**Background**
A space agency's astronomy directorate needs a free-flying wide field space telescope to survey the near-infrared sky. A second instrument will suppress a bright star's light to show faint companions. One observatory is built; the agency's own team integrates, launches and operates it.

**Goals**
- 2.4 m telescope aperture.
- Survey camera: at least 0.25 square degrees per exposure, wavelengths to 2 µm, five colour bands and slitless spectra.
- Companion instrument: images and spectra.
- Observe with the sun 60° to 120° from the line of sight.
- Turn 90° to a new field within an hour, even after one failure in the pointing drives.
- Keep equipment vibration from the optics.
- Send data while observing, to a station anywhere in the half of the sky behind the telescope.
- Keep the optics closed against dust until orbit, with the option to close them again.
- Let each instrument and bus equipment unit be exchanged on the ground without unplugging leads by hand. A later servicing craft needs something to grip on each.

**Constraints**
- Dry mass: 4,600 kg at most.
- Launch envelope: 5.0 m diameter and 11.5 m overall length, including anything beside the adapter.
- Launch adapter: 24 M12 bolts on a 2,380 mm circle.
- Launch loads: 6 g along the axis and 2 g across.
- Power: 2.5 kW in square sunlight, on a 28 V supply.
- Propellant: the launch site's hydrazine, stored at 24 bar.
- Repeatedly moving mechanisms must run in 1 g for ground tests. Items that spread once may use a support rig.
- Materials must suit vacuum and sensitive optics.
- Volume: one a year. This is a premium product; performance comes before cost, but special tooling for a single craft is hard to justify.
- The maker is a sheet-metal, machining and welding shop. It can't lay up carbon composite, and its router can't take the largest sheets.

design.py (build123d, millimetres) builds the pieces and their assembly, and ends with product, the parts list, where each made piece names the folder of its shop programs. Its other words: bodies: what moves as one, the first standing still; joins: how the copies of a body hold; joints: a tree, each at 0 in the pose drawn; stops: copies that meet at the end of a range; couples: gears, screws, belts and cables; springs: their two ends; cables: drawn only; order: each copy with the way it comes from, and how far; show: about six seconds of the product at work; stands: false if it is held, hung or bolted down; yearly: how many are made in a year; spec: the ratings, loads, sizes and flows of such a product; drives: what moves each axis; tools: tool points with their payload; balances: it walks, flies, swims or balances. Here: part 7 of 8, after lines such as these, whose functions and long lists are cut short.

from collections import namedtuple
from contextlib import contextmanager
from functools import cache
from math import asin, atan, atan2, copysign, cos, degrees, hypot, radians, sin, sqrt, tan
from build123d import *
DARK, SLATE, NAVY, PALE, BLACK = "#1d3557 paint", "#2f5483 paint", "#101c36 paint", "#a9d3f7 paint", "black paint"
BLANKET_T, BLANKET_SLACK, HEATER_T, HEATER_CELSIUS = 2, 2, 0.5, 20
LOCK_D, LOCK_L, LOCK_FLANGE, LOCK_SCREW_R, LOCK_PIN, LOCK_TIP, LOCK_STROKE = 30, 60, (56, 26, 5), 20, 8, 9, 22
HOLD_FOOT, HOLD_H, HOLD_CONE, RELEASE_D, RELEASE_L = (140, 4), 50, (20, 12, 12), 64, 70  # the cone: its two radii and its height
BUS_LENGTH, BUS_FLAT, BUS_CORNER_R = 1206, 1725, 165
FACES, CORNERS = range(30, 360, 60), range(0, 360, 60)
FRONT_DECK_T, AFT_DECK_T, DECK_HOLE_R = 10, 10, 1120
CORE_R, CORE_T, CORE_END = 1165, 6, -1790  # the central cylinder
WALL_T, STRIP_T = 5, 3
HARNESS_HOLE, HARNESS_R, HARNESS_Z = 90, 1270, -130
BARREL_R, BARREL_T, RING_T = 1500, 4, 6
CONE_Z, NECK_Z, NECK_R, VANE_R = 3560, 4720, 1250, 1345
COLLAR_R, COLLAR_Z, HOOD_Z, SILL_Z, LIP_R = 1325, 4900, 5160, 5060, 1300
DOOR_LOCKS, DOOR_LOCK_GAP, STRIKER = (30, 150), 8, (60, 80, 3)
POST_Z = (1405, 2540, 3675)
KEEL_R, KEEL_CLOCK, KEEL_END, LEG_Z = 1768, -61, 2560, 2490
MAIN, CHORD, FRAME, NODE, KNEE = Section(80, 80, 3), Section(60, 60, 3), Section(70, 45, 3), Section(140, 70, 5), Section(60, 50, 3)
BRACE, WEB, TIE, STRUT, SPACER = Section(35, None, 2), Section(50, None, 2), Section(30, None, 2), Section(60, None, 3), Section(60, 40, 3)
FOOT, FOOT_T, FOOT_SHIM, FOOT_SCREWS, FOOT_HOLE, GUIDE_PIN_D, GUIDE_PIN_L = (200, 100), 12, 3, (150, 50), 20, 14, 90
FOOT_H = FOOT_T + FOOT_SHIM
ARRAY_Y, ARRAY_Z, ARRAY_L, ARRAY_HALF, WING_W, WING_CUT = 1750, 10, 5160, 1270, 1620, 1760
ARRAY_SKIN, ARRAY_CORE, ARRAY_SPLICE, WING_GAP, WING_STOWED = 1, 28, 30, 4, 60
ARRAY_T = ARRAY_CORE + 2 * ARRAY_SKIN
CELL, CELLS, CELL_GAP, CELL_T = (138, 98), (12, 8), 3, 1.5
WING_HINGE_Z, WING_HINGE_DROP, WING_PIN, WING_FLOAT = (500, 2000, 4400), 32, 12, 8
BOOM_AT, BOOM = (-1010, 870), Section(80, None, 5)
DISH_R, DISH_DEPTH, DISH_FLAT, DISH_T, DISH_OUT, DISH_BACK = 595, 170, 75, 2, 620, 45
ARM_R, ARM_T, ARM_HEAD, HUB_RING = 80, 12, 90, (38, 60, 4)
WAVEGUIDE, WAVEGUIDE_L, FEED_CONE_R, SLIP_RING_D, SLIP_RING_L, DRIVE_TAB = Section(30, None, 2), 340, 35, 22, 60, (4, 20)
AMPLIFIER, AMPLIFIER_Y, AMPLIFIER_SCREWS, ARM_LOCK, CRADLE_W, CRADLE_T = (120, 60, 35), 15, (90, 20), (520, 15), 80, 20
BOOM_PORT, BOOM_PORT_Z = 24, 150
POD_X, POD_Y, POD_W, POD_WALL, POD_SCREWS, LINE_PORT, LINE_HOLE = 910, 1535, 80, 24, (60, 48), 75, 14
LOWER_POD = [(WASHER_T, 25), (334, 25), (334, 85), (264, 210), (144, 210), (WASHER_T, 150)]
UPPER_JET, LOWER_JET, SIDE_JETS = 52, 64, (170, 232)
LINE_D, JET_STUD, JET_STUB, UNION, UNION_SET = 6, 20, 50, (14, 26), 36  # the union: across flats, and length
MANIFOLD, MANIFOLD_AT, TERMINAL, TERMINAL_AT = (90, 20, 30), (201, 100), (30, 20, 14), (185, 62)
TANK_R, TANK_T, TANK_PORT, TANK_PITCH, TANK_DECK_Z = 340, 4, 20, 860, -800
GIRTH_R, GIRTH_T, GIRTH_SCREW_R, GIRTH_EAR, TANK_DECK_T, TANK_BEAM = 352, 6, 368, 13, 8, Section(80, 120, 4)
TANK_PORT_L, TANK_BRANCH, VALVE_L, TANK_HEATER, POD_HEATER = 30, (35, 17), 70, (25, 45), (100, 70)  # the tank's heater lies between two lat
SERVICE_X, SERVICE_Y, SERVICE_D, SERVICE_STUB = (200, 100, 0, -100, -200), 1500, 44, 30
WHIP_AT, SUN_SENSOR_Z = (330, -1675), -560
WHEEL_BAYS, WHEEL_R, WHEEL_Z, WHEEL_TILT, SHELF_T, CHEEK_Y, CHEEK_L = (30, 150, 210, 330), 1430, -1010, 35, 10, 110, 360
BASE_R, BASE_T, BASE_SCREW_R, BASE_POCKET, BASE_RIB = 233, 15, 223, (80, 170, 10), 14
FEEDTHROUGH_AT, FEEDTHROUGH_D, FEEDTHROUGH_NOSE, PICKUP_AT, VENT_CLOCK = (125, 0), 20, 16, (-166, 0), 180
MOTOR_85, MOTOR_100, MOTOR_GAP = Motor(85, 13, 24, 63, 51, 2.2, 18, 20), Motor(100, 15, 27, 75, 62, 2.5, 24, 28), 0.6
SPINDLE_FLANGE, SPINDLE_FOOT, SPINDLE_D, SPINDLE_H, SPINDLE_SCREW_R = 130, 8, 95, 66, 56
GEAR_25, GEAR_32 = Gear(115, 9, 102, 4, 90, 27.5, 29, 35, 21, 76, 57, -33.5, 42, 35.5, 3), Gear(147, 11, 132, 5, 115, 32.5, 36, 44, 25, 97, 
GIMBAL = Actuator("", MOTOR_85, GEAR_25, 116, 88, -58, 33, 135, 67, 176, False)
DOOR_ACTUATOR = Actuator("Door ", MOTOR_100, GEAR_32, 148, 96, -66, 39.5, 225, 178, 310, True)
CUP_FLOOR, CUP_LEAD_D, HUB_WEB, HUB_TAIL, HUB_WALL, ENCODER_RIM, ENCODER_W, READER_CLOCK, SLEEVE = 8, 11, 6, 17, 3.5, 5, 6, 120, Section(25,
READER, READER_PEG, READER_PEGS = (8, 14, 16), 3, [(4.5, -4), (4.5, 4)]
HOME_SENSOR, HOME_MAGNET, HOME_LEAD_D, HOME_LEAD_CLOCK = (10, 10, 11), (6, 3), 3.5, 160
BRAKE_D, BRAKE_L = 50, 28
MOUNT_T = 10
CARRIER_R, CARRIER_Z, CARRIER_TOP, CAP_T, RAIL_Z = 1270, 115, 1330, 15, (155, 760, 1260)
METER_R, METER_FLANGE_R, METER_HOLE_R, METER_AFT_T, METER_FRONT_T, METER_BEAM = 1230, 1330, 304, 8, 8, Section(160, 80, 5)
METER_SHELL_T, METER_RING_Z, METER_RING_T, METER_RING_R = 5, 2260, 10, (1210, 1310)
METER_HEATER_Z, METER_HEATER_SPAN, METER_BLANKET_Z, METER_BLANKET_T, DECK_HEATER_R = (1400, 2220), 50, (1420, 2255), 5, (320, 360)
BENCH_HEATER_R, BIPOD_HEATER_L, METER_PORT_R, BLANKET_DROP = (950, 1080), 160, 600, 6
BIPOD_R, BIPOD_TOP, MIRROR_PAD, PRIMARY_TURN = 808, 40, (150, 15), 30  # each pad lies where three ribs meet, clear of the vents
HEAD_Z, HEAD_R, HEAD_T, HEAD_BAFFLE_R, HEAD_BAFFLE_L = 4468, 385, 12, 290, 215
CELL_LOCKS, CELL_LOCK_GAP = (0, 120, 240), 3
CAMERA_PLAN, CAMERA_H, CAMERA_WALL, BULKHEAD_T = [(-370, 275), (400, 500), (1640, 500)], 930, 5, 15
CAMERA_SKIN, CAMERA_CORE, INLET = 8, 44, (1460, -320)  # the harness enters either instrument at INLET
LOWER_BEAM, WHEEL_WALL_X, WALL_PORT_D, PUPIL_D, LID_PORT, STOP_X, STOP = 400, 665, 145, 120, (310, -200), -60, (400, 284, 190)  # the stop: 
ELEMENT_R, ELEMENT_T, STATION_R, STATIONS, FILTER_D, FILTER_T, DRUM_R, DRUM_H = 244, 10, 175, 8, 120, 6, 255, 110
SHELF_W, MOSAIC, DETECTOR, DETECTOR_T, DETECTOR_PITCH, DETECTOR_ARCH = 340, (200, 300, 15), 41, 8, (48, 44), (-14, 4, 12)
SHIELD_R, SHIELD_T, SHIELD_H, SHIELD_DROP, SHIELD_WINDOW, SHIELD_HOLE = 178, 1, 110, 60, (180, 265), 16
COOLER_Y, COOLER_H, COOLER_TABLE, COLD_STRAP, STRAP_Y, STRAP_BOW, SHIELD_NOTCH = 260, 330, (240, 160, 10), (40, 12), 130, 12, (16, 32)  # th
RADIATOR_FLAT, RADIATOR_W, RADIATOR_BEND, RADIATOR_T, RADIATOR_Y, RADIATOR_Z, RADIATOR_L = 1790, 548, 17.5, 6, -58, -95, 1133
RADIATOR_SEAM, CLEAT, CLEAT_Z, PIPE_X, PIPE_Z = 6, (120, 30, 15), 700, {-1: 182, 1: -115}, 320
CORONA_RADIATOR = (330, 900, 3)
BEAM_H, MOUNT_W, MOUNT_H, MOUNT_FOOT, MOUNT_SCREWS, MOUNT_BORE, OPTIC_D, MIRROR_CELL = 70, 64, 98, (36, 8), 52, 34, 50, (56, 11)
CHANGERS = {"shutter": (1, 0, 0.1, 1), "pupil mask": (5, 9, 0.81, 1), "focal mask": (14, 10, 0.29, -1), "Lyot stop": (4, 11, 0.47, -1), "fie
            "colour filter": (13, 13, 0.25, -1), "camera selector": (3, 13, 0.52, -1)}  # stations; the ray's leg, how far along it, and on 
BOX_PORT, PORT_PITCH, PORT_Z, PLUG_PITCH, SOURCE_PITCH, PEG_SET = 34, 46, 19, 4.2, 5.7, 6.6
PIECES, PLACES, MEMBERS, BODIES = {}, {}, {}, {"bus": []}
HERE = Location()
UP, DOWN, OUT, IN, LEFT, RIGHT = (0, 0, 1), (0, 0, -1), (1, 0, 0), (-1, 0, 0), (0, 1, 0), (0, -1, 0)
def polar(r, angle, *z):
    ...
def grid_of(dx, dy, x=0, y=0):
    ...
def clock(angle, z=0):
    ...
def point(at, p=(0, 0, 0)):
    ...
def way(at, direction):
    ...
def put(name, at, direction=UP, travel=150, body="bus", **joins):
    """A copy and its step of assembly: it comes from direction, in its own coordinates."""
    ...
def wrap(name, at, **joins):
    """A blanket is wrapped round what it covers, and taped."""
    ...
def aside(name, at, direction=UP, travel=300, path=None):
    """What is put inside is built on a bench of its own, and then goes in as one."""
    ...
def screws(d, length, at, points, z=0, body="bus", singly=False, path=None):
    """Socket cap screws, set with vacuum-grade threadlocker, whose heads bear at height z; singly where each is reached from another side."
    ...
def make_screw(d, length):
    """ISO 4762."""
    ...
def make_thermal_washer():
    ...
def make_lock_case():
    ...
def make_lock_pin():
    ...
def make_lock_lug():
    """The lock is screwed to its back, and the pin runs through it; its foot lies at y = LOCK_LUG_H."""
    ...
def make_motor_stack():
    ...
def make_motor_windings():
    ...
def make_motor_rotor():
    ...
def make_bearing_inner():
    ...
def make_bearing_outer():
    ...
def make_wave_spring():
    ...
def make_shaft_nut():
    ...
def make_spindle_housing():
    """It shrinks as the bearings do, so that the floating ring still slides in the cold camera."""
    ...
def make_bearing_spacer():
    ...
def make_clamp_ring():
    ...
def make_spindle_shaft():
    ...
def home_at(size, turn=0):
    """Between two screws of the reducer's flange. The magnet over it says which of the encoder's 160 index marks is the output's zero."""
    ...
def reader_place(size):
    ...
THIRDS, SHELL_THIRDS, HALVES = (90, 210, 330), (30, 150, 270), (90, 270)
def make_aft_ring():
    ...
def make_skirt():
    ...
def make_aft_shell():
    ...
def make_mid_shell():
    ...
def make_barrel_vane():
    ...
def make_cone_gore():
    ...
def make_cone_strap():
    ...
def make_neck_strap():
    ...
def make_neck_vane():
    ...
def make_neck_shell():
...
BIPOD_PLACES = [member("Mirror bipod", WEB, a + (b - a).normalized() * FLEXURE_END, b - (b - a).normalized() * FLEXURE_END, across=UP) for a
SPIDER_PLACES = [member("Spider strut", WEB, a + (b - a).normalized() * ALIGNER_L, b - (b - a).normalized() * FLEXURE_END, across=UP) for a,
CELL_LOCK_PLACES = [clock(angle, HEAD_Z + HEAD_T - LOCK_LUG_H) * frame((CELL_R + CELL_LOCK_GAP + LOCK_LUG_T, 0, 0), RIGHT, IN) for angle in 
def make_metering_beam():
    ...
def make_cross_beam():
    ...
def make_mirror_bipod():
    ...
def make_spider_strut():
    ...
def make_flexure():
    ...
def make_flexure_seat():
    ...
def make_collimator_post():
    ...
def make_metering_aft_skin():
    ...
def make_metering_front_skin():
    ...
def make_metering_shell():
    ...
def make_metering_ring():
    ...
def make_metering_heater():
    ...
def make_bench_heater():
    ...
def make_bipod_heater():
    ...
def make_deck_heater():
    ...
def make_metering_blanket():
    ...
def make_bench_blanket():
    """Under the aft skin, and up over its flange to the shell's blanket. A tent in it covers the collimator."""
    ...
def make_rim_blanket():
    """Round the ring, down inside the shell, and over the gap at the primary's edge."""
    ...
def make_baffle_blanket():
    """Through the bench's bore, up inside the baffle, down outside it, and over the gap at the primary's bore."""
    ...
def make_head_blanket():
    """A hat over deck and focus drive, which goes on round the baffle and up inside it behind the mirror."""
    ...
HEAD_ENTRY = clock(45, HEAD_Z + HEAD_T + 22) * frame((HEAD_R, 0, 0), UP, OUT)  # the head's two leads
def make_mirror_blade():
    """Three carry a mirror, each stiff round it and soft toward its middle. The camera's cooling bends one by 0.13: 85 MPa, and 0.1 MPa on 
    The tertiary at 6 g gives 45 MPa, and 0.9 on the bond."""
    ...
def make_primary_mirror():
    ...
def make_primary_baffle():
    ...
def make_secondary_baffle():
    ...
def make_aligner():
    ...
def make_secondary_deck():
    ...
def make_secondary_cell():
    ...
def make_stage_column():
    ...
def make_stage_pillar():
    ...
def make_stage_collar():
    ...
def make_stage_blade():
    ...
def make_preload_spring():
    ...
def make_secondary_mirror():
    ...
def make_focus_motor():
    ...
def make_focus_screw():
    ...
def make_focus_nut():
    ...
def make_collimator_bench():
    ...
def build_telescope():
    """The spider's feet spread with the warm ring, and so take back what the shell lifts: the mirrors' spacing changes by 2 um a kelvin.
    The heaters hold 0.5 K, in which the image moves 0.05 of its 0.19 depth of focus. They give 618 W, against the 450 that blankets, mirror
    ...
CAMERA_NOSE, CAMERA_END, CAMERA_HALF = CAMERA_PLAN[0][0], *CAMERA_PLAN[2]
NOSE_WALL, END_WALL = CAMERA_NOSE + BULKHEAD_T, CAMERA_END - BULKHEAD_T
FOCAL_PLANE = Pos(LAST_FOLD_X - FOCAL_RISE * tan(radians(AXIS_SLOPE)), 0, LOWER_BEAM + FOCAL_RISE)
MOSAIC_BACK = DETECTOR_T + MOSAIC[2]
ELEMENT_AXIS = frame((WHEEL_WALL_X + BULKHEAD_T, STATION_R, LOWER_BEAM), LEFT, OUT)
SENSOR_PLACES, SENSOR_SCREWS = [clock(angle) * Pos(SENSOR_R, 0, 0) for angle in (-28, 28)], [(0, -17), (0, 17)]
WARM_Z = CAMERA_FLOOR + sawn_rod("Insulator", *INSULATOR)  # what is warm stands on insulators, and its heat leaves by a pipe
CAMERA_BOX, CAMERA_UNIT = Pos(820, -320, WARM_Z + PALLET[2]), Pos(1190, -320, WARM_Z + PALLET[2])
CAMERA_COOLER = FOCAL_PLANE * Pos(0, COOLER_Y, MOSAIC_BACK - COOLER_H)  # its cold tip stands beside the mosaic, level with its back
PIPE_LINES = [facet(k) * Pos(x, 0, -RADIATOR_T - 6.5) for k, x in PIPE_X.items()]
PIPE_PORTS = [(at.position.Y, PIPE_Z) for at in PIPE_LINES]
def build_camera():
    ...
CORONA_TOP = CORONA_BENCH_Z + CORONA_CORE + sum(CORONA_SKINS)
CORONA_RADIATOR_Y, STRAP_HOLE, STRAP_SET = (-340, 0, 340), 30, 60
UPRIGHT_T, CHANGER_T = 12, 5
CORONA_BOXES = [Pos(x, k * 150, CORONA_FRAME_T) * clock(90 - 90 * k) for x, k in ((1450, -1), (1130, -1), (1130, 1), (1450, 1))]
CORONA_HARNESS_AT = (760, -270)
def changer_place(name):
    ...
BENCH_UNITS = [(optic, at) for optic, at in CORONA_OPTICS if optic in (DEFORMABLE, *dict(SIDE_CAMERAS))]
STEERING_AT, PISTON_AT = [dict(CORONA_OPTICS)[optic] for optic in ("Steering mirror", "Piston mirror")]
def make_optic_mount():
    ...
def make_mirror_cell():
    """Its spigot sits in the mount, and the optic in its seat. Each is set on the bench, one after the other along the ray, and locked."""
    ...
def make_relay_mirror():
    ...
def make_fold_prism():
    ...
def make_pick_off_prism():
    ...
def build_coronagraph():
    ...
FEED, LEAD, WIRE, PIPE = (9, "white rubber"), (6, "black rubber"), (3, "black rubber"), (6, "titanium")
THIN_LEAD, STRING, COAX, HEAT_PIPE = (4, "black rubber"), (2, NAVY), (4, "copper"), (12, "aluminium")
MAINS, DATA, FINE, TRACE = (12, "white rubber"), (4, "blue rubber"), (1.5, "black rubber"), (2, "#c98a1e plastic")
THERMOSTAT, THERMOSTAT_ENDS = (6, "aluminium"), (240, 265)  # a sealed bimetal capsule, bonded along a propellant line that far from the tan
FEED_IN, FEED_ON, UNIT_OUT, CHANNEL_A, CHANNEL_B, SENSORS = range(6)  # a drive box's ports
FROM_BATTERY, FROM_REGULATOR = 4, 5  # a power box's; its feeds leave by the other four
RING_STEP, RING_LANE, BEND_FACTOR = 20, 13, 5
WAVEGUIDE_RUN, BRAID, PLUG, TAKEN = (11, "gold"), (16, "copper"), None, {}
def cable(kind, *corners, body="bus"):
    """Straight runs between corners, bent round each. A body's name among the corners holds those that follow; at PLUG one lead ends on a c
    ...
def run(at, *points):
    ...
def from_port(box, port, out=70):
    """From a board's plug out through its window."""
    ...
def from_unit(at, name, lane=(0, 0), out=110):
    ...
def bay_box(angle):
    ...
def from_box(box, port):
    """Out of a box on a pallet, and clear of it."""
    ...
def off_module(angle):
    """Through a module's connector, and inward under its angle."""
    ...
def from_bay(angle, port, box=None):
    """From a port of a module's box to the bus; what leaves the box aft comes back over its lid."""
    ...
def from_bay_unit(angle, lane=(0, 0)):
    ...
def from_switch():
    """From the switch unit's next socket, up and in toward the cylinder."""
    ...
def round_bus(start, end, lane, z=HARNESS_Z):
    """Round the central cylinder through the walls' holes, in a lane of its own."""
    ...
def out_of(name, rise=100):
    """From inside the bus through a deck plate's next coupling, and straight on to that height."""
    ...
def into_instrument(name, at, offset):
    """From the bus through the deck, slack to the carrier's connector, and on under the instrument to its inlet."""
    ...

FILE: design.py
def lay_supply():
    """Each bay and each instrument has a feed and a fuse of its own; the computer's bay has one from either power box."""
    near, far = boxes = [pallet_of(POWER_BAY) * Pos(*place, 0) for place in POWER_BOXES]
    for k, box in enumerate(boxes):
        regulator = from_unit(unit_of(POWER_BAY), BAY_UNITS[POWER_BAY], (-7, 13 * k - 6.5), 80)
        cable(MAINS, *regulator, regulator[1] + way(box, RIGHT) * (180 + 20 * k), *from_port(box, FROM_REGULATOR, 127 + 20 * k)[::-1])
        cable(MAINS, *from_bay_unit(270, (14 * k - 7, -5)), *round_bus(260, 120, (2, -k)), *from_bay(POWER_BAY, FROM_BATTERY, box)[::-1])
    cable(MAINS, *from_bay_unit(270, (0, 8)), *from_switch()[::-1])
    cable(MAINS, *from_bay_unit(POWER_BAY, (7, -7)), *round_bus(120, 260, (0, -2)), *from_switch()[::-1])
    for box, port, ring, lane, angle, inlet in ((near, 0, (80, 40), (1, 1), 30, FEED_IN), (near, 1, (80, -20), (2, 1), 330, FEED_IN), (far, 0, (100, 140), (1, 1), 150, FEED_IN),
                                                (far, 1, (100, 200), (2, 1), 210, FEED_IN), (far, 2, (100, 260), (1, 2), 270, FEED_IN), (far, 3, (80, 40), (1, 2), 30, FEED_ON)):
        cable(FEED, *from_bay(POWER_BAY, port, box), *round_bus(*ring, lane), *from_bay(angle, inlet)[::-1])
    for angle in (30, 150, 210, 330):
        cable(LEAD, *from_port(bay_box(angle), UNIT_OUT), *from_unit(unit_of(angle), BAY_UNITS[angle], (8, 0))[::-1])
    cable(FEED, *from_bay(POWER_BAY, 2, near), *round_bus(80, -20, (1, -1)), *into_instrument("camera", CAMERA, (0, 0)),
          *run(CAMERA, (*INLET, 360), (CAMERA_BOX.position.X - PORT_PITCH + 60, -190, 360)), *from_box(CAMERA * CAMERA_BOX, FEED_IN)[::-1])
    cable(FEED, *from_bay(POWER_BAY, 3, near), *round_bus(100, 180, (1, -1)), *into_instrument("coronagraph", CORONAGRAPH, (0, 0)),
          *run(CORONAGRAPH, (*INLET, 120), (INLET[0] + PORT_PITCH - 10, -400, 120)), *from_port(CORONAGRAPH * CORONA_BOXES[0], FEED_IN, 190)[::-1])


def lay_data():
    """Gigabit links: a frame of 4.8 Gbit reaches the recorder in 5 seconds. The coronagraph's two links are laid with its harness."""
    readout = from_unit(CAMERA * CAMERA_UNIT, "Readout unit", (0, 9), 50)
    inlet = CAMERA * Pos(*INLET, 0) * Pos(0, 12, 0)
    cable(DATA, *readout, readout[1] + Vector(0, 0, 150), point(inlet, (0, 0, 340)), *into_instrument("camera", CAMERA, (0, 12))[::-1], *from_bay_unit(330, (0, 9))[::-1])
    cable(DATA, *from_bay_unit(330, (-8, 0)), *round_bus(320, 160, (0, 1)), *from_bay_unit(150, (0, -8))[::-1])


def stator_lead(at):
    """From a spindle's windings out over its housing, along x."""
    return point(at, (MOTOR_85.od / 2 - MOTOR_85.rim - 0.3, 0, SPINDLE_H + 2.5))


def lay_wheels():
    x = FEEDTHROUGH_AT[0]
    for angle in WHEEL_BAYS:
        at = wheel_seat(angle) * Pos(0, 0, BASE_T)
        cable(THIN_LEAD, stator_lead(at), *run(at, (x, 0, SPINDLE_H + 2.5), (x, 0, 14)))
        cable(WIRE, *run(at, (PICKUP_AT[0] + 6, 0, 10), (-110, 0, 10), (-60, 90, 10), (x, 90, 10), (x, 6, 10)))
        cable(LEAD, *run(at, (x, 0, -BASE_T - FEEDTHROUGH_NOSE), (x, 0, -BASE_T - 115)), *run(clock(angle), (BUS_FLAT - 40, 0, AFT_DECK_TOP + 20), (BUS_FLAT - 40, 0, WHEEL_Z + 150), (HARNESS_R + 60, 0, WHEEL_Z + 400)),
              *from_bay(angle, CHANNEL_A)[::-1])


def into_actuator(at, out=60, size=GIMBAL):
    """Through the mounting plate and the cup's floor to the windings; the sensors' and the brake's wires join it in the cup."""
    x, tall = -size.lead_r, (size.motor.length - size.motor.stack) / 2
    return run(at, (x + 4, 0, -size.cup_l - out), (x + 4, 0, -size.cup_l - 2 * MOUNT_T), (x - 3.5, 0, size.stack_z - tall))


def lay_encoder(at, body="bus", size=GIMBAL):
    floor, r, outside = CUP_FLOOR - size.cup_l, size.lead_r + 3, size.cup_d / 2 + 8
    join = (-size.lead_r - 1, 3, floor + 3)
    cable(FINE, point(at * reader_place(size), (4, READER[1] / 2, 3)), *run(at, polar(r, 155, floor + 3), join), body=body)
    sensor, top = hypot(*home_at(size)) + HOME_SENSOR[0] / 2, size.gear.flange + 5
    down = [polar(sensor, size.home, top), *[polar(outside, size.home + (HOME_LEAD_CLOCK - size.home) * k / 3, top + (floor + 5 - top) * k / 3) for k in range(4)]]
    if at is AZIMUTH:  # bonded flat along the cup, which the dish's arm passes closely
        side = point(Pos(*home_at(size), top) * clock(size.home), (HOME_SENSOR[0] / 4, HOME_SENSOR[1] / 2, 0))
        down = [side, *[polar(size.cup_d / 2 + off, HOME_LEAD_CLOCK, z) for off, z in ((0.8, top), (0.8, floor + 27), (5, floor + 4.5))]]
    cable(FINE, *run(at, *down, polar(r, HOME_LEAD_CLOCK, floor + 5), join), body=body)
    if size.brake:
        cable(FINE, *run(at, (-BRAKE_D / 2, 0, floor + 2.5), (2 - size.lead_r, 0, floor + 2.5)), body=body)


def lay_strings(side, rows, body):
    """The modules of a row lie in parallel, 12 A at 36 V; their flat twin lead goes round the aft edge to the junction box."""
    top, half = ARRAY_T + CELL_T + 1, MODULE_L / 2
    for y, middles in rows:
        for a in middles[:-1]:
            cable(STRING, *run(ARRAY, (a + half - 10, y, top), (a + half + 45, y, top)), body=body)
        cable(STRING, *run(ARRAY, (middles[0] - half + 10, y, top), (-8, y, top), (-8, y, -10), (80, y, -10)),
              *[(side * JUNCTION_X, ARRAY_Y - 10, z) for z in (JUNCTION_Z - 70, JUNCTION_Z - JUNCTION[1] / 2)], body=body)


def lay_array():
    lay_strings(0, [(y, CENTRE_MODULES) for y in CENTRE_ROWS], "bus")
    for side, wing in WINGS:
        lay_strings(side, [(side * WING_ROWS[0], [*WING_MODULES, TIP_MODULE]), (side * WING_ROWS[1], WING_MODULES)], wing)
    under = ARRAY_Y - JUNCTION[2] / 2
    cable((14, "white rubber"), (0, ARRAY_Y - JUNCTION[2], JUNCTION_Z), (0, 1500, JUNCTION_Z), *out_of("array", JUNCTION_Z)[::-1], *from_bay_unit(90, (7, 7))[::-1])
    for side, wing in WINGS:
        hinge = side * ARRAY_HALF
        cable(FEED, (side * JUNCTION[0] / 2, under, JUNCTION_Z), (hinge - side * 200, under, JUNCTION_Z), (hinge - side * 90, under - 70, JUNCTION_Z + 60),
              wing, (hinge + side * 110, under - 50, JUNCTION_Z + 60), (hinge + side * 170, under, JUNCTION_Z), (side * (JUNCTION_X - JUNCTION[0] / 2), under, JUNCTION_Z))
        z, y = WING_HINGE_Z[1] - side * 40, ARRAY_Y - WING_HINGE_DROP
        cable(THIN_LEAD, (side * 30, under, JUNCTION_Z + JUNCTION[1] / 2), (side * 30, under, z), (hinge - side * 150, y, z), (side * (ARRAY_HALF + WING_GAP / 2 - LEAF_R), y, z))
    cable(THIN_LEAD, *from_bay(330, CHANNEL_B), *round_bus(-20, 60, (0, 2)), *out_of("array", JUNCTION_Z - 60), (30, 1500, JUNCTION_Z), (30, ARRAY_Y - JUNCTION[2], JUNCTION_Z))
    trunk = out_of("array", 60)
    cable(THIN_LEAD, *from_switch(), *round_bus(260, 100, (-2, 1)), *trunk)
    for side, _ in WINGS:  # along the longeron's upper edge; the releases are fired one after the other
        edge = lambda z: lean(MAIN.w / 2 - 10, z, MAIN.h / 2 + 3)
        path = [Vector(1000, 1250, 60), lean(MAIN.w / 2 - 10, 60, MAIN.h / 2 + 12)]
        for z in POST_Z:
            path += [edge(z - 120), point(Pos(0, 0, z) * STOWED * HOLD_SEAT, (0, -RELEASE_D - 20, HOLD_H + RELEASE_L / 4)), point(Pos(0, 0, z) * STOWED * HOLD_SEAT, (0, -RELEASE_D / 2, HOLD_H + RELEASE_L / 4))]
            cable(WIRE, *trunk[-1:] * (z == POST_Z[0]), *[Vector(side * p.X, p.Y, p.Z) for p in path])
            path = [edge(z - 160), lean(MAIN.w / 2 - 4, z, MAIN.h / 2 + 3)]


def lay_antenna():
    def down_boom(dx, dy):
        """From the deck's plate through the bush, and aft inside the boom."""
        return [*out_of("antenna", BOOM_PORT_Z + dy), *run(BOOM_EXIT, (-dy, dx, 60), (-dy, dx, -BOOM.w / 2))]

    cable(LEAD, *from_bay(150, CHANNEL_B), *down_boom(-5, 0), *into_actuator(AZIMUTH, 300))
    slip_ring, rotor_face, cheek = GEAR_25.out_z - 61, GEAR_25.out_z + 7, -GIMBAL.cup_l - 60
    for kind, start, (x, y) in ((THIN_LEAD, from_bay(210, CHANNEL_B) + round_bus(200, 140, (0, -1)), (0, -4.5)), (COAX, from_bay_unit(150, (-8, 0)), (0, 4.5)), (THIN_LEAD, from_bay_unit(150, (-8, 8)), (4.5, 0))):
        cable(kind, *start, *down_boom(x + 1, y), *run(AZIMUTH, (x, y, cheek), (x, y, slip_ring)))
    leave = lambda x, k: run(AZIMUTH, (x, -4 * k, rotor_face), (x, -4 * k, rotor_face + 20), (x, -90 * k, rotor_face + 20))
    cable(THIN_LEAD, *leave(0, 1), point(ELEVATION, (90, 0, cheek)), *into_actuator(ELEVATION), body="azimuth")
    arm = GEAR_25.out_z + ARM_T
    for kind, k in ((COAX, 1), (THIN_LEAD, -1)):  # the amplifier's drive and supply
        y = 3 * k - 16
        cable(kind, *leave(3 * k, -1), *run(ELEVATION, (-90, 30 + 3 * k, cheek - 30), (0, 3 * k, cheek - 30), (0, 3 * k, arm + 45)), "elevation",
              *run(ELEVATION, (120, y, arm + 45), (200, y, arm + 8), (DISH_OUT - 9, y, arm + 8)), body="azimuth")
    cable(WAVEGUIDE_RUN, *run(DISH, (0, 0, AMPLIFIER[1] / 2 + 15 - AMPLIFIER_Y - DISH_BACK), (0, 0, DISH_T + WAVEGUIDE_L - 20)), body="elevation")
    beside, lock = Vector(*BOOM_AT) + Vector(polar(BOOM.w / 2 + 2, 60)), point(DISH_LOCK, (0, 0, -LOCK_L))
    cable(WIRE, *from_switch(), *round_bus(260, 140, (1, 2), CORE_PORT[1]), *out_of("antenna", 2 * BOOM_PORT_Z), beside + Vector(0, 0, -BUS_LENGTH - 3 * BOOM_PORT_Z), beside + Vector(0, 0, lock.Z + 200), lock + Vector(30, 0, 60), lock + Vector(30, 0, 0), lock)
    lay_encoder(AZIMUTH)
    lay_encoder(ELEVATION, "azimuth")


def lay_door():
    """Two leads run up the keel's inner face and over the barrel to the hinge: the drive's, and the locks', which goes on round inside the collar."""
    def up_barrel(turn):
        keel = lambda z: Vector(polar(KEEL_R - MAIN.h / 2 - 4, KEEL_CLOCK + turn, z))
        return [*out_of("trackers", 60), keel(60), keel(KEEL_END - 200), polar(BARREL_R + 60, KEEL_CLOCK - 4 + turn, KEEL_END), polar(BARREL_R + 22, KEEL_CLOCK - 6 + turn, KEEL_END + 200),
                polar(BARREL_R + 22, KEEL_CLOCK - 12 + turn, CONE_Z + 10), polar(NECK_R + 35, turn - 77, NECK_Z - 100), polar(COLLAR_R + 18, turn - 77, COLLAR_Z - 20), polar(COLLAR_R + 18, turn - 77, SILL_Z + 50)]

    cable(LEAD, *from_bay(270, CHANNEL_A), *up_barrel(0), *into_actuator(DOOR_DRIVE, size=DOOR_ACTUATOR))
    collar = lambda start, end: [polar(LIP_R + 5, angle, SILL_Z + 30) for angle in range(start, end, 10)]
    near, far = [run(at, (0, 0, -LOCK_L - 25), (0, 0, -LOCK_L)) for at in DOOR_LOCK_PLACES]
    cable(WIRE, *from_switch(), *up_barrel(0.4), polar(LIP_R, -76.6, SILL_Z + 50), *collar(-70, DOOR_LOCKS[0]), *near)
    cable(WIRE, near[0], *collar(DOOR_LOCKS[0] + 10, DOOR_LOCKS[1]), *far)
    lay_encoder(DOOR_DRIVE, size=DOOR_ACTUATOR)

def lay_focus():
    """Two leads go up a spider strut: the focus motor's, and one for the head's heater and locks."""
    (foot, top), deck_top = [point(clock(90), p) for p in SPIDER_ENDS[0]], HEAD_Z + HEAD_T

    def up_spider(r, k):
        beside = lambda t: foot + (top - foot) * t + Vector(polar(40, 30 + 4 * k, 0))
        return [*out_of("array", 300), *[polar(r, 80, z) for z in (CARRIER_TOP - 200, METER_RING_Z + 60)], beside(0.12), beside(0.9), *run(HEAD_ENTRY, (-60, 3 * k, 40), (0, 3 * k, 40), (0, 3 * k, -20))]

    cable(THIN_LEAD, *from_bay(30, CHANNEL_B), *round_bus(40, 60, (-1, 1)), *up_spider(METER_R + 50, 1), polar(200, 45, deck_top + 70), polar(27.2, 45, deck_top + 70))
    splice = Vector(polar(sum(DECK_HEATER_R) / 2 - 10, 45, deck_top + 15))
    cable(THIN_LEAD, *from_switch(), *round_bus(260, 100, (-2, -1)), *up_spider(METER_R + 56, -1), splice)
    cable(TRACE, splice, polar(DECK_HEATER_R[0] + 10, 50, deck_top + 15), polar(DECK_HEATER_R[0] + 10, 50, deck_top + HEATER_T))
    for angle, at in zip(CELL_LOCKS, CELL_LOCK_PLACES):
        hole, turn = angle + 30, 15 if angle else -15
        cable(TRACE, splice, *[polar(HEAD_BAFFLE_R + 10, a, deck_top + 4) for a in range(45 + turn, hole + turn, turn)], polar(235, hole, deck_top + 12), polar(235, hole, at.position.Z + 10),
              polar(HEAD_BAFFLE_R - 12, angle + 8, at.position.Z), *run(at, (0, 0, -LOCK_L - 15), (0, 0, -LOCK_L)))
    aligners = [clock(angle) * at * Pos(0, 0, -60) for angle in THIRDS for at in SPIDER_PLACES]
    plugs = [[at.position + way(at, UP).cross(Vector(-at.position.Y, at.position.X, 0)).normalized() * -reach for reach in (32, 75)] for at in aligners]
    cable(THIN_LEAD, *from_bay(270, CHANNEL_B), *round_bus(260, 100, (-1, 2)), *out_of("array", 300),
          *[polar(METER_R + 44, 80, z) for z in (CARRIER_TOP - 200, METER_RING_Z + 60)], *plugs[0][::-1])
    for a, b in zip(plugs, plugs[1:]):
        start, end = [round(degrees(atan2(p.Y, p.X))) % 360 for p, _ in (a, b)]
        cable(WIRE, *a, *[polar(METER_RING_R[1] - 25, angle, METER_RING_Z + METER_RING_T + BLANKET_T + 2) for angle in range(start + 10, end - 5, 15)], *b[::-1])


def lay_heaters():
    """The shell's, the bench's and the bipods' heaters each lie in parallel on a line of their own, each behind its own control."""
    skin, z, under = METER_R + METER_SHELL_T + HEATER_T, METER_HEATER_Z[0] + 8, CARRIER_TOP - 3
    rise = lambda r, top: [*from_switch(), *out_of("trackers", 200), *[polar(r, 260, height) for height in (RAIL_Z[1] - 300, top)]]
    tab = lambda angle: [polar(skin + reach, angle, z) for reach in (0, 30)]
    cable(LEAD, *rise(METER_R + 50, z), polar(skin, 260, z))
    pad = lambda angle: polar(sum(BENCH_HEATER_R) / 2, angle, under + 0.5)
    cable(THIN_LEAD, *rise(METER_R + 43, under), pad(260))
    for angle in (30, 90, 150, 210, 270):
        cable(LEAD, *tab(angle - 10), polar(skin + 30, angle, z), *tab(angle + 10)[::-1])
        cable(THIN_LEAD, pad(angle - 10), pad(angle + 10))
    floor = METER_TOP + 2
    cable(WIRE, *rise(METER_R + 57, under), polar(METER_R - 80, 270, under), polar(METER_PORT_R, 270, under), polar(METER_PORT_R, 270, floor + 10),
          *[polar(BIPOD_R - 100, angle, floor) for angle in range(255, -30, -15)])
    for angle in CORNERS[::2]:
        for k, at in zip((-1, 1), BIPOD_PLACES):
            middle, inward = point(clock(angle) * at, (0, 0, 60)), way(clock(angle), IN)
            cable(TRACE, polar(BIPOD_R - 100, angle + 15 * k, floor), middle + inward * 70, middle + inward * (WEB.w / 2 + HEATER_T))
    tab = run(unit_of(270) * BATTERY_HEATER, (0, 0, 6), (0, 0, 70))
    cable(WIRE, *tab, tab[1] + way(unit_of(270), LEFT) * 190, *off_module(270), *from_switch()[::-1])


def lay_sensors():
    plug = lambda at: run(at, (0, 35, 40), (0, 70, 40))
    lead = plug(TRACKERS[1])
    cable(THIN_LEAD, *from_bay(270, SENSORS), *out_of("trackers", 200), (lead[1].X, lead[1].Y, 500), *lead[::-1])
    for at in TRACKERS[::2]:
        end = plug(at)[1]
        cable(THIN_LEAD, *plug(at), *[(x, -RAIL_FLAT - 55, RAIL_Z[1] + copysign(90, end.Z - RAIL_Z[1])) for x in (end.X, lead[1].X)], lead[1])
    cable(COAX, *from_bay_unit(150, (0, 8)), *round_bus(160, 280, (0, 2)), (WHIP_AT[0], -HARNESS_R - 100, HARNESS_Z), (*WHIP_AT, HARNESS_Z), (*WHIP_AT, -FRONT_DECK_T))
    corner = CORNER_CENTRE + BUS_CORNER_R + STRIP_T + 2
    cable((3, PALE), *from_bay_unit(30, (0, 8)), *round_bus(40, 60, (-1, -1)), polar(HARNESS_R, 70, HARNESS_Z), *out_of("array", 55), polar(1420, 72, 55), polar(1500, 67, 20), polar(corner - 190, 64.5, 20),
          *run(clock(60) * Pos(CORNER_CENTRE, 0, 0), *[polar(BUS_CORNER_R + STRIP_T + 2, 12, z) for z in (20, SUN_SENSOR_Z + 70)]))


def lay_propulsion():
    """Each tank feeds a pod through its latch valve, and has a service line of its own; a cross-feed joins the valves, and three lines the gas sides, which share a service line.
    A heating wire runs along each line of propellant, under aluminised tape: 2 W a metre, against 0.3 lost.
    A thermostat on each pod's line closes at 10 C and opens at 17 C, and switches all the wires of that tank; the pod's own supply passes it by."""
    _, z, _ = CORE_PORT
    pole, gas = GIRTH_Z - POLE_Z, GIRTH_Z + GIRTH_T + POLE_Z
    valve = pole - TANK_PORT_L - VALVE_L
    low = valve - 50
    through_wall = lambda port, y, rise=0: run(clock(port), (CORE_R - 200, y, low + rise), (CORE_R - 80, y, z + rise), (CORE_R + 50, y, z + rise))
    on_heater = lambda tank, y, out: run(Pos(*tank, GIRTH_Z) * Rot(180, 0, 0) * HEATER_TAB, (0, y, 0), (0, y, out))
    ways = ((90, 5, (), (40, 80, -1)), (90, -5, (), (40, 100, -2)), (330, 0, (320, 280), (20, -80, -1)), (210, 0, (220, 260), (20, -100, -2)))
    for (name, at), (port, offset, ring, (start, end, lane)) in zip(PODS, ways):
        inlet, jets = Vector(*pod_points(at, POD_INLET)[0], z), [at * jet for jet in JETS[name]]
        tank = (copysign(TANK_PITCH / 2, inlet.X), copysign(TANK_PITCH / 2, inlet.Y))
        line = lambda rise: [*through_wall(port, -offset, rise), *(round_bus(*ring, (-2, 0), z + rise) if ring else [])]
        pocket = lambda dy, dz: run(at, (-100, LINE_PORT + dy, POD_W / 2 + dz), (POD_WALL + 40, LINE_PORT + dy, POD_W / 2 + dz))
        union = lambda jet, out: run(jet, *[(0, 0, -UNION_SET - UNION[1] - reach) for reach in (out, 0)])
        (x, y), floor = MANIFOLD_AT, POD_W / 4
        feed = run(at, *[(x - MANIFOLD[0] / 2 - reach, y, POD_W / 2) for reach in (40, 0)]) if jets[1:] else union(jets[0], 60)
        cable(PIPE, (*tank, valve), (*tank, low), *line(0), *pocket(0, -2.5), *feed)
        if jets[1:]:
            cable(PIPE, point(at, (SIDE_JETS[1], y - MANIFOLD[1] / 2, POD_W / 2)), *union(jets[0], LOWER_POD[1][0] - SIDE_JETS[1] - UNION_SET - UNION[1]))
            for jet, along in zip(jets[1:], SIDE_JETS):
                cable(PIPE, point(at, (along, y + MANIFOLD[1] / 2, POD_W / 2)), union(jet, 0)[1])
        thermostat = lambda rise: [Vector(*tank, low + rise) + (line(0)[0] - Vector(*tank, low)).normalized() * reach for reach in THERMOSTAT_ENDS]
        cable(THERMOSTAT, *thermostat((PIPE[0] + THERMOSTAT[0]) / 2))
        near, far = thermostat(4.5)
        cable(TRACE, *on_heater(tank, 4, 40), (tank[0] - 30, tank[1], valve), (tank[0] - 4, tank[1], low + 4.5), near, PLUG, far, *line(4.5), *pocket(-4.5, 0),
              *run(at, *[(*POD_HEATER, floor + rise) for rise in (POD_W / 4, 6)]))
        terminal = lambda dx: run(at, *[(TERMINAL_AT[0] + dx, TERMINAL_AT[1] - 5, height) for height in (floor + TERMINAL[2], POD_W - 15)])
        cable(WIRE, *from_bay_unit(30, (4 * lane + 2, -8)), *round_bus(start, end, (lane, 0)), polar(HARNESS_R + 60, end, z + 200), *pocket(0, 3.5), point(at, (TERMINAL_AT[0] - 60, LINE_PORT, POD_W - 15)), *terminal(-9)[::-1])
        for k, jet in enumerate(jets):
            cable((2, "black rubber"), *terminal(9 - 6 * k), *run(jet, (POD_W / 2 - 15, 0, -UNION_SET + 4), (7, 0, -UNION_SET + 4), (7, 0, -POD_WALL)))
        side = copysign(1, tank[0])
        ring = round_bus(280, 300, (0, 0), z) if side > 0 else round_bus(260, 240, (0, 0), z)
        cable(WIRE, *from_switch(), *ring, *through_wall(270 + side * (60 - PORT_SPREAD), tank[1] / 100)[::-1], (tank[0] - 360, tank[1], low), *on_heater(tank, -4, 40)[::-1])
    chain, socket = [TANKS[k] for k in (2, 3, 1, 0)], lambda tank, out: (tank[0] + 60 + out, tank[1], valve + 40)
    for a, b in zip(chain, chain[1:]):
        along = (Vector(b) - Vector(a)).normalized()
        for kind, height in ((PIPE, gas + TANK_PORT_L - 4), (PIPE, valve + 10), (TRACE, valve + 5.5)):
            cable(kind, Vector(*a, height) + along * 7, Vector(*b, height) - along * 7)
        cable(WIRE, socket(a, 0), *[Vector(socket(tank, 50)) - Vector(0, 0, drop) for tank, drop in ((a, 0), (a, 70), (b, 70), (b, 0))], socket(b, 0))
    cable(WIRE, *from_bay_unit(30, (8, 8)), *round_bus(20, 0, (-1, 2)), *[polar(HARNESS_R - RING_LANE, -8, height) for height in (HARNESS_Z + 2 * RING_LANE, z)],
          polar(HARNESS_R - RING_LANE, -14, z), *through_wall(330 + PORT_SPREAD, 0)[:0:-1], socket(chain[0], 100), socket(chain[0], 0))
    branch = lambda tank, height, out: [(tank[0] + TANK_BRANCH[0] + reach, tank[1], height) for reach in (0, out)]
    to_valve = lambda x, rise, dy=0: [(x, SERVICE_Y - 200, z - 30 + rise), (x, SERVICE_Y + dy, z - 30 + rise), (x, SERVICE_Y + dy, AFT_DECK_TOP + SERVICE_STUB * (not dy))]
    for tank, x, port, offset in zip(chain, SERVICE_X[:2] + SERVICE_X[3:], (-1, -1, 1, 1), (-4, 4, -4, 4)):
        for kind, rise in ((PIPE, -2), (TRACE, 2.5)):
            start = branch(tank, pole - TANK_BRANCH[1] + rise + 2, 140 + 3 * offset)
            cable(kind, *start, (*start[1][:2], low - 20 + rise), *through_wall(90 + port * PORT_SPREAD, offset, rise), *to_valve(x, rise, 6 * (kind is TRACE)))
    start = branch(TANKS[1], gas + TANK_BRANCH[1], 200)
    cable(PIPE, *start, (0, CORE_R - 220, gas), (0, CORE_R - 220, z + 80), *through_wall(90 + PORT_SPREAD, 0, 5)[1:], *to_valve(SERVICE_X[2], 5))


def lay_switch_commands():
    """The command pair, the enable line and the supply of the switch unit's logic come from the box in its own bay."""
    cable(LEAD, *from_bay(270, UNIT_OUT), *from_switch()[::-1])


def lay_camera():
    at, box, hub, unit, cooler = CAMERA, CAMERA * CAMERA_BOX, CAMERA * ELEMENT_AXIS, CAMERA * CAMERA_UNIT, CAMERA * CAMERA_COOLER
    behind, floor = WHEEL_WALL_X - 20, CAMERA_BOX.position.Z + PORT_Z
    to_box = lambda port, y: [*run(at, (behind, STATION_R + y, floor), (behind, y - 460, floor)), *from_port(box, port, 80 - y)[::-1]]
    through_wall = lambda y, z: run(hub, (y, -110, z), (y, -110, behind - WHEEL_WALL_X - BULKHEAD_T))
    cable(THIN_LEAD, stator_lead(hub * clock(-90)), *through_wall(0, SPINDLE_H + 2.5), *to_box(CHANNEL_A, 0))
    for place, y in zip(SENSOR_PLACES, (-7, 7)):
        cable(WIRE, *run(hub * place, (10, 0, 30), (40, 0, 30)), point(hub, (135, -110, 30)), *through_wall(y, 30), *to_box(SENSORS, y))
    readout = from_unit(unit, "Readout unit", (7, -5), 106)
    cable(FEED, *from_port(box, UNIT_OUT, 70), from_port(box, UNIT_OUT, 70)[1] + Vector(0, 0, 66), *readout[::-1])
    cable(FEED, *from_port(box, FEED_ON, 520), *run(cooler, (CAMERA_BOX.position.X - CAMERA_COOLER.position.X, 0, 80), (-130, 0, 80)))
    edge = lambda y: point(at * FOCAL_PLANE, (0, y, MOSAIC_BACK - MOSAIC[2] / 2))
    readout = from_unit(unit, "Readout unit", (-7, -5), 80)
    cable(FEED, edge(-MOSAIC[1] / 2), edge(-327), readout[1] + Vector(0, 0, 250), *readout[::-1])
    cable(BRAID, *run(at * FOCAL_PLANE, (0, COOLER_Y - 20, -SHIELD_DROP / 2), (0, SHIELD_R, -SHIELD_DROP / 2)))  # from the first stage to the shield: 0.8 W a kelvin
    (y, z), x = PIPE_PORTS[0], END_WALL - 85
    starts = [run(at, (CAMERA_UNIT.position.X + 200, y, WARM_Z + 80), (x, y, WARM_Z + 80)), run(cooler, (130, 0, 80), (230, 0, 80)) + run(at, (x - 100, PIPE_PORTS[1][0], PIPE_Z))]
    for start, (y, z), line in zip(starts, PIPE_PORTS, PIPE_LINES):
        cable(HEAT_PIPE, *start, *run(at, (x, y, z), *[(line.position.X, y, height) for height in (z, CAMERA_H)]))


def lay_coronagraph():
    at, bench = CORONAGRAPH, CORONAGRAPH * Pos(0, 0, CORONA_TOP)
    boxes, lanes = [at * place for place in CORONA_BOXES], [(8 * i - 12, 8 * j - 12) for i in range(4) for j in range(4)]
    for a, b in (boxes[:2], boxes[2:]):
        cable(FEED, *from_port(a, FEED_ON, 120), *from_port(b, FEED_IN, 120)[::-1])
    cable(FEED, *from_port(boxes[1], FEED_ON, 60), *[p + way(at, UP) * 100 for p in (from_port(boxes[1], FEED_ON, 60)[1], from_port(boxes[2], FEED_IN, 60)[1])], *from_port(boxes[2], FEED_IN, 60)[::-1])
    ends = [(box, port, changer_place(name), (-CHANGER_T - 24, 0, BEAM_H + 17.5)) for (box, port), name in zip([(b, p) for b in boxes for p in (CHANNEL_A, CHANNEL_B)], CHANGERS)]
    ends += [(box, SENSORS, place, (MIRROR_CELL[1] + 12, 0, BEAM_H + OPTIC_D / 2)) for box, place in zip(boxes, (PISTON_AT, STEERING_AT))]
    ends += [(box, UNIT_OUT, place, (-70, 0, BEAM_H + 50)) for box, (_, place) in zip(boxes, BENCH_UNITS)]
    ends.append((boxes[-1], SENSORS, BENCH_UNITS[-1][1], (-30, 0, BEAM_H + 30)))
    for n, ((box, port, place, (x, y, z)), (dx, dy)) in enumerate(zip(ends, lanes)):
        start, hole, over = from_port(box, port, 45), (CORONA_HARNESS_AT[0] + dx, CORONA_HARNESS_AT[1] + dy), 150 + 2 * n
        cable(LEAD if port == UNIT_OUT else THIN_LEAD, *start, start[1] + way(at, UP) * (130 + 5 * n), point(at, (*hole, 165 + 5 * n)), point(bench, (*hole, over)), *run(bench * place, (x, y, over), (x, y, z)))
    for k, (place, (dx, dy)) in enumerate(zip([place for unit, place in BENCH_UNITS if unit == "Science camera"], lanes[len(ends):])):
        hole, over, inlet = (CORONA_HARNESS_AT[0] + dx, CORONA_HARNESS_AT[1] + dy), 180 + 5 * k, at * Pos(*INLET, 0) * Pos(-15, 10 * k - 5, 0)
        cable(DATA, *run(bench * place, (-90, 0, BEAM_H + 50), (-90, 0, over)), point(bench, (*hole, over)), point(at, (*hole, 260 + 5 * k)), point(inlet, (0, 0, 260 + 5 * k)),
              *into_instrument("coronagraph", at, (-15, 10 * k - 5))[::-1], *round_bus(220, 320, (-k, -1)), *from_bay_unit(330, (8 * k - 4, -9))[::-1])
    for y in CORONA_RADIATOR_Y:  # two from the bench, and one from the imager's back
        start = [(CAMERA_END - 75, y + STRAP_SET, z) for z in (0, STRAP_SET)] if y < CORONA_RADIATOR_Y[-1] else [(CAMERA_END - 38, y + STRAP_SET, STRAP_SET)]
        cable(HEAT_PIPE, *run(bench, *start, *[(RADIATOR_FLAT - RADIATOR_T + CORONA_RADIATOR[2] - 6.5, y + STRAP_SET, z) for z in (STRAP_SET, -CORONA_TOP)]))


# ---------------------------------------------------------------- order of assembly
front_deck, aft_deck, corner_strips = build_bus()
for wheel, bay_angle in WHEELS.items():
    build_wheel(wheel, wheel_seat(bay_angle))
build_carrier(front_deck)
STOPS = build_telescope()
with aside("Outer barrel", HERE, UP, 5000):
    aft_ring, aft_band, front_band, shoulder, door_seat, covered = build_barrel()
    (near_pads, near_posts), (far_pads, far_posts) = [build_truss(side, aft_ring, aft_band[half], front_band[half]) for side, half in (("Near", 1), ("Far", 0))]
    for blanket_name, (station, shells) in covered.items():
        wrap(blanket_name, Pos(0, 0, station), glue=shells)
    STOPS += build_door(shoulder[1], door_seat, front_band)
for foot in FEET:
    screws(6, 25, foot, grid_of(*FOOT_SCREWS), FOOT_H, singly=True)
wrap("Front deck blanket", HERE, glue=front_deck)
build_camera()
STOPS += build_coronagraph()
put("Sun sensor", clock(60, SUN_SENSOR_Z) * Pos(CORNER_CENTRE, 0, 0), OUT, glue=corner_strips[1])
put("Low-gain antenna", Pos(*WHIP_AT, 0), UP, 40)
STOPS += build_array(near_pads + far_pads, {1: near_posts, -1: far_posts})
build_antenna()
wrap("Aft deck blanket", Pos(0, 0, -BUS_LENGTH - BLANKET_T), glue=aft_deck)
for bay_angle, bay_unit in BAY_UNITS.items():  # last, once every lead in the bus is plugged
    build_bay(bay_angle, bay_unit)
for lay in (lay_supply, lay_data, lay_wheels, lay_array, lay_antenna, lay_door, lay_focus, lay_heaters, lay_sensors, lay_propulsion, lay_switch_commands, lay_camera, lay_coronagraph):
    lay()

if __name__ == "__main__":
    assembly = Compound(children=[
        *[at * make_cylinder_shell() for at in PLACES["Cylinder shell"]],  # Cylinder shell
        *[at * make_launch_flange() for at in PLACES["Launch flange"]],  # Launch flange
        *[at * make_launch_band() for at in PLACES["Launch band"]],  # Launch band
        *[at * make_tank_deck() for at in PLACES["Tank deck"]],  # Tank deck
        *[at * make_tank_beam() for at in PLACES["Tank beam"]],  # Tank beam
        *[at * make_upper_aft_deck() for at in PLACES["Upper aft deck"]],  # Upper aft deck
        *[at * make_lower_aft_deck() for at in PLACES["Lower aft deck"]],  # Lower aft deck
        *[at * make_bay_wall() for at in PLACES["Bay wall"]],  # Bay wall
        *[at * make_upper_front_deck() for at in PLACES["Upper front deck"]],  # Upper front deck
        *[at * make_lower_front_deck() for at in PLACES["Lower front deck"]],  # Lower front deck
        *[at * make_corner_strip() for at in PLACES["Corner strip"]],  # Corner strip
        *[at * make_panel_lug() for at in PLACES["Panel lug"]],  # Panel lug
        *[at * make_wheel_cheek() for at in PLACES["Wheel cheek"]],  # Wheel cheek
        *[at * make_wheel_shelf() for at in PLACES["Wheel shelf"]],  # Wheel shelf
        *[at * make_connector_angle() for at in PLACES["Connector angle"]],  # Connector angle
        *[at * make_mate_socket() for at in PLACES["Mate socket"]],  # Mate socket
        *[at * make_screw(5, 16) for at in PLACES["Screw M5x16"]],  # Screw M5x16
        *[at * make_line_grommet() for at in PLACES["Line grommet"]],  # Line grommet
        *[at * make_connector_plate() for at in PLACES["Connector plate"]],  # Connector plate
        *[at * make_thermal_washer() for at in PLACES["Thermal washer"]],  # Thermal washer
        *[at * make_upper_pod() for at in PLACES["Upper pod"]],  # Upper pod
        *[at * make_screw(8, 35) for at in PLACES["Screw M8x35"]],  # Screw M8x35
        *[at * make_thruster() for at in PLACES["Thruster"]],  # Thruster
        *[at * make_line_union() for at in PLACES["Line union"]],  # Line union
        *[at * make_pod_heater() for at in PLACES["Pod heater"]],  # Pod heater
        *[at * make_pod_terminal() for at in PLACES["Pod terminal"]],  # Pod terminal
        *[at * make_upper_pod_blanket() for at in PLACES["Upper pod blanket"]],  # Upper pod blanket
        *[at * make_lower_pod() for at in PLACES["Lower pod"]],  # Lower pod
        *[at * make_pod_manifold() for at in PLACES["Pod manifold"]],  # Pod manifold
        *[at * make_lower_pod_blanket() for at in PLACES["Lower pod blanket"]],  # Lower pod blanket
        *[at * make_service_valve() for at in PLACES["Service valve"]],  # Service valve
        *[at * make_switch_unit() for at in PLACES["Switch unit"]],  # Switch unit
        *[at * make_screw(6, 16) for at in PLACES["Screw M6x16"]],  # Screw M6x16
        *[at * make_tank_girth() for at in PLACES["Tank girth"]],  # Tank girth
        *[at * make_tank_dome() for at in PLACES["Tank dome"]],  # Tank dome
        *[at * make_tank_boss() for at in PLACES["Tank boss"]],  # Tank boss
        *[at * make_tank_port() for at in PLACES["Tank port"]],  # Tank port
        *[at * make_latch_valve() for at in PLACES["Latch valve"]],  # Latch valve
        *[at * make_diaphragm() for at in PLACES["Diaphragm"]],  # Diaphragm
        *[at * make_bead_ring() for at in PLACES["Bead ring"]],  # Bead ring
        *[at * make_tank_heater() for at in PLACES["Tank heater"]],  # Tank heater
        *[at * make_tank_jacket() for at in PLACES["Tank jacket"]],  # Tank jacket
        *[at * make_screw(6, 25) for at in PLACES["Screw M6x25"]],  # Screw M6x25
        *[at * make_tank_blanket() for at in PLACES["Tank blanket"]],  # Tank blanket
        *[at * make_guide_pin() for at in PLACES["Guide pin"]],  # Guide pin
        *[at * make_foot_shim() for at in PLACES["Foot shim"]],  # Foot shim
        *[at * make_wheel_base() for at in PLACES["Wheel base"]],  # Wheel base
        *[at * make_feedthrough() for at in PLACES["Feedthrough"]],  # Feedthrough
        *[at * make_vent_filter() for at in PLACES["Vent filter"]],  # Vent filter
        *[at * make_speed_pickup() for at in PLACES["Speed pickup"]],  # Speed pickup

        *[at * make_spindle_housing() for at in PLACES["Spindle housing"]],  # Spindle housing
        *[at * make_bearing_outer() for at in PLACES["Bearing outer"]],  # Bearing outer
        *[at * make_bearing_inner() for at in PLACES["Bearing inner"]],  # Bearing inner
        *[at * make_motor_stack() for at in PLACES["Motor stack"]],  # Motor stack
        *[at * make_motor_windings() for at in PLACES["Motor windings"]],  # Motor windings
        *[at * make_spindle_shaft() for at in PLACES["Spindle shaft"]],  # Spindle shaft
        *[at * make_motor_rotor() for at in PLACES["Motor rotor"]],  # Motor rotor
        *[at * make_bearing_spacer() for at in PLACES["Bearing spacer"]],  # Bearing spacer
        *[at * make_wave_spring() for at in PLACES["Wave spring"]],  # Wave spring
        *[at * make_clamp_ring() for at in PLACES["Clamp ring"]],  # Clamp ring
        *[at * make_shaft_nut() for at in PLACES["Shaft nut"]],  # Shaft nut
        *[at * make_screw(5, 14) for at in PLACES["Screw M5x14"]],  # Screw M5x14
        *[at * make_flywheel_rim() for at in PLACES["Flywheel rim"]],  # Flywheel rim
        *[at * make_flywheel_spokes() for at in PLACES["Flywheel spokes"]],  # Flywheel spokes
        *[at * make_trim_screw() for at in PLACES["Trim screw"]],  # Trim screw
        *[at * make_wheel_seal() for at in PLACES["Wheel seal"]],  # Wheel seal
        *[at * make_wheel_can() for at in PLACES["Wheel can"]],  # Wheel can
        *[at * make_screw(4, 10) for at in PLACES["Screw M4x10"]],  # Screw M4x10
        *[at * make_clevis_doubler() for at in PLACES["Clevis doubler"]],  # Clevis doubler
        *[at * make_clevis_lug() for at in PLACES["Clevis lug"]],  # Clevis lug
        *[at * make_pillar() for at in PLACES["Pillar"]],  # Pillar
        *[at * make_rail() for at in PLACES["Rail"]],  # Rail
        *[at * make_joist() for at in PLACES["Joist"]],  # Joist
        *[at * make_floor_beam() for at in PLACES["Floor beam"]],  # Floor beam
        *[at * make_carrier_floor() for at in PLACES["Carrier floor"]],  # Carrier floor
        *[at * make_latch_seat() for at in PLACES["Latch seat"]],  # Latch seat
        *[at * make_latch_groove() for at in PLACES["Latch groove"]],  # Latch groove
        *[at * make_guide_rail() for at in PLACES["Guide rail"]],  # Guide rail
        *[at * make_pin_guide() for at in PLACES["Pin guide"]],  # Pin guide
        *[at * make_aft_diagonal() for at in PLACES["Aft diagonal"]],  # Aft diagonal
        *[at * make_front_diagonal() for at in PLACES["Front diagonal"]],  # Front diagonal
        *[at * make_pillar_cap() for at in PLACES["Pillar cap"]],  # Pillar cap
        *[at * make_tracker_stalk() for at in PLACES["Tracker stalk"]],  # Tracker stalk
        *[at * make_star_tracker() for at in PLACES["Star tracker"]],  # Star tracker
        *[at * make_telescope_spacer() for at in PLACES["Telescope spacer"]],  # Telescope spacer
        *[at * make_mate_plug() for at in PLACES["Mate plug"]],  # Mate plug
        *[at * make_isolator() for at in PLACES["Isolator"]],  # Isolator
        *[at * make_clevis_shim() for at in PLACES["Clevis shim"]],  # Clevis shim
        *[at * make_screw(12, 65) for at in PLACES["Screw M12x65"]],  # Screw M12x65
        *[at * make_clevis_nut() for at in PLACES["Clevis nut"]],  # Clevis nut
        *[at * make_metering_aft_skin() for at in PLACES["Metering aft skin"]],  # Metering aft skin
        *[at * make_metering_shell() for at in PLACES["Metering shell"]],  # Metering shell
        *[at * make_metering_beam() for at in PLACES["Metering beam"]],  # Metering beam
        *[at * make_cross_beam() for at in PLACES["Cross beam"]],  # Cross beam
        *[at * make_collimator_post() for at in PLACES["Collimator post"]],  # Collimator post
        *[at * make_metering_front_skin() for at in PLACES["Metering front skin"]],  # Metering front skin
        *[at * make_metering_ring() for at in PLACES["Metering ring"]],  # Metering ring
        *[at * make_bench_heater() for at in PLACES["Bench heater"]],  # Bench heater
        *[at * make_metering_heater() for at in PLACES["Metering heater"]],  # Metering heater
        *[at * make_metering_blanket() for at in PLACES["Metering blanket"]],  # Metering blanket
        *[at * make_mirror_bipod() for at in PLACES["Mirror bipod"]],  # Mirror bipod
        *[at * make_bipod_heater() for at in PLACES["Bipod heater"]],  # Bipod heater
        *[at * make_flexure() for at in PLACES["Flexure"]],  # Flexure
        *[at * make_flexure_seat() for at in PLACES["Flexure seat"]],  # Flexure seat
        *[at * make_primary_mirror() for at in PLACES["Primary mirror"]],  # Primary mirror
        *[at * make_primary_baffle() for at in PLACES["Primary baffle"]],  # Primary baffle
        *[at * make_baffle_blanket() for at in PLACES["Baffle blanket"]],  # Baffle blanket
        *[at * make_aligner() for at in PLACES["Aligner"]],  # Aligner
        *[at * make_spider_strut() for at in PLACES["Spider strut"]],  # Spider strut
        *[at * make_rim_blanket() for at in PLACES["Rim blanket"]],  # Rim blanket
        *[at * make_secondary_deck() for at in PLACES["Secondary deck"]],  # Secondary deck
        *[at * make_lock_lug() for at in PLACES["Lock lug"]],  # Lock lug
        *[at * make_lock_case() for at in PLACES["Lock case"]],  # Lock case
        *[at * make_lock_pin() for at in PLACES["Lock pin"]],  # Lock pin
        *[at * make_deck_heater() for at in PLACES["Deck heater"]],  # Deck heater
        *[at * make_stage_pillar() for at in PLACES["Stage pillar"]],  # Stage pillar
        *[at * make_focus_motor() for at in PLACES["Focus motor"]],  # Focus motor
        *[at * make_focus_screw() for at in PLACES["Focus screw"]],  # Focus screw
        *[at * make_screw(3, 16) for at in PLACES["Screw M3x16"]],  # Screw M3x16
        *[at * make_preload_spring() for at in PLACES["Preload spring"]],  # Preload spring
        *[at * make_stage_column() for at in PLACES["Stage column"]],  # Stage column
        *[at * make_stage_collar() for at in PLACES["Stage collar"]],  # Stage collar
        *[at * make_stage_blade() for at in PLACES["Stage blade"]],  # Stage blade
        *[at * make_secondary_cell() for at in PLACES["Secondary cell"]],  # Secondary cell
        *[at * make_focus_nut() for at in PLACES["Focus nut"]],  # Focus nut
        *[at * make_screw(3, 10) for at in PLACES["Screw M3x10"]],  # Screw M3x10
        *[at * make_secondary_mirror() for at in PLACES["Secondary mirror"]],  # Secondary mirror
        *[at * make_mirror_blade() for at in PLACES["Mirror blade"]],  # Mirror blade
        *[at * make_secondary_baffle() for at in PLACES["Secondary baffle"]],  # Secondary baffle
        *[at * make_head_blanket() for at in PLACES["Head blanket"]],  # Head blanket
        *[at * make_collimator_bench() for at in PLACES["Collimator bench"]],  # Collimator bench
        *[at * make_optic_mount() for at in PLACES["Optic mount"]],  # Optic mount
        *[at * make_mirror_cell() for at in PLACES["Mirror cell"]],  # Mirror cell
        *[at * make_pick_off_prism() for at in PLACES["Pick-off prism"]],  # Pick-off prism
        *[at * make_screw(4, 14) for at in PLACES["Screw M4x14"]],  # Screw M4x14
        *[at * make_relay_mirror() for at in PLACES["Relay mirror"]],  # Relay mirror
        *[at * make_fold_prism() for at in PLACES["Fold prism"]],  # Fold prism
        *[at * make_screw(12, 40) for at in PLACES["Screw M12x40"]],  # Screw M12x40
        *[at * make_bench_blanket() for at in PLACES["Bench blanket"]],  # Bench blanket
        *[at * make_aft_ring() for at in PLACES["Aft ring"]],  # Aft ring
        *[at * make_skirt() for at in PLACES["Skirt"]],  # Skirt
        *[at * make_aft_shell() for at in PLACES["Aft shell"]],  # Aft shell
        *[at * make_barrel_vane() for at in PLACES["Barrel vane"]],  # Barrel vane
        *[at * make_mid_shell() for at in PLACES["Mid shell"]],  # Mid shell
        *[at * make_cone_gore() for at in PLACES["Cone gore"]],  # Cone gore
        *[at * make_cone_strap() for at in PLACES["Cone strap"]],  # Cone strap
        *[at * make_neck_vane() for at in PLACES["Neck vane"]],  # Neck vane
        *[at * make_neck_shell() for at in PLACES["Neck shell"]],  # Neck shell
        *[at * make_neck_strap() for at in PLACES["Neck strap"]],  # Neck strap
        *[at * make_shoulder_ring() for at in PLACES["Shoulder ring"]],  # Shoulder ring
        *[at * make_collar_shell() for at in PLACES["Collar shell"]],  # Collar shell
        *[at * make_collar_sill() for at in PLACES["Collar sill"]],  # Collar sill
        *[at * make_aperture_ring() for at in PLACES["Aperture ring"]],  # Aperture ring
        *[at * make_sill_ring() for at in PLACES["Sill ring"]],  # Sill ring
        *[at * make_collar_lip() for at in PLACES["Collar lip"]],  # Collar lip
        *[at * make_collar_bead() for at in PLACES["Collar bead"]],  # Collar bead
        *[at * make_near_hood_panel() for at in PLACES["Near hood panel"]],  # Near hood panel
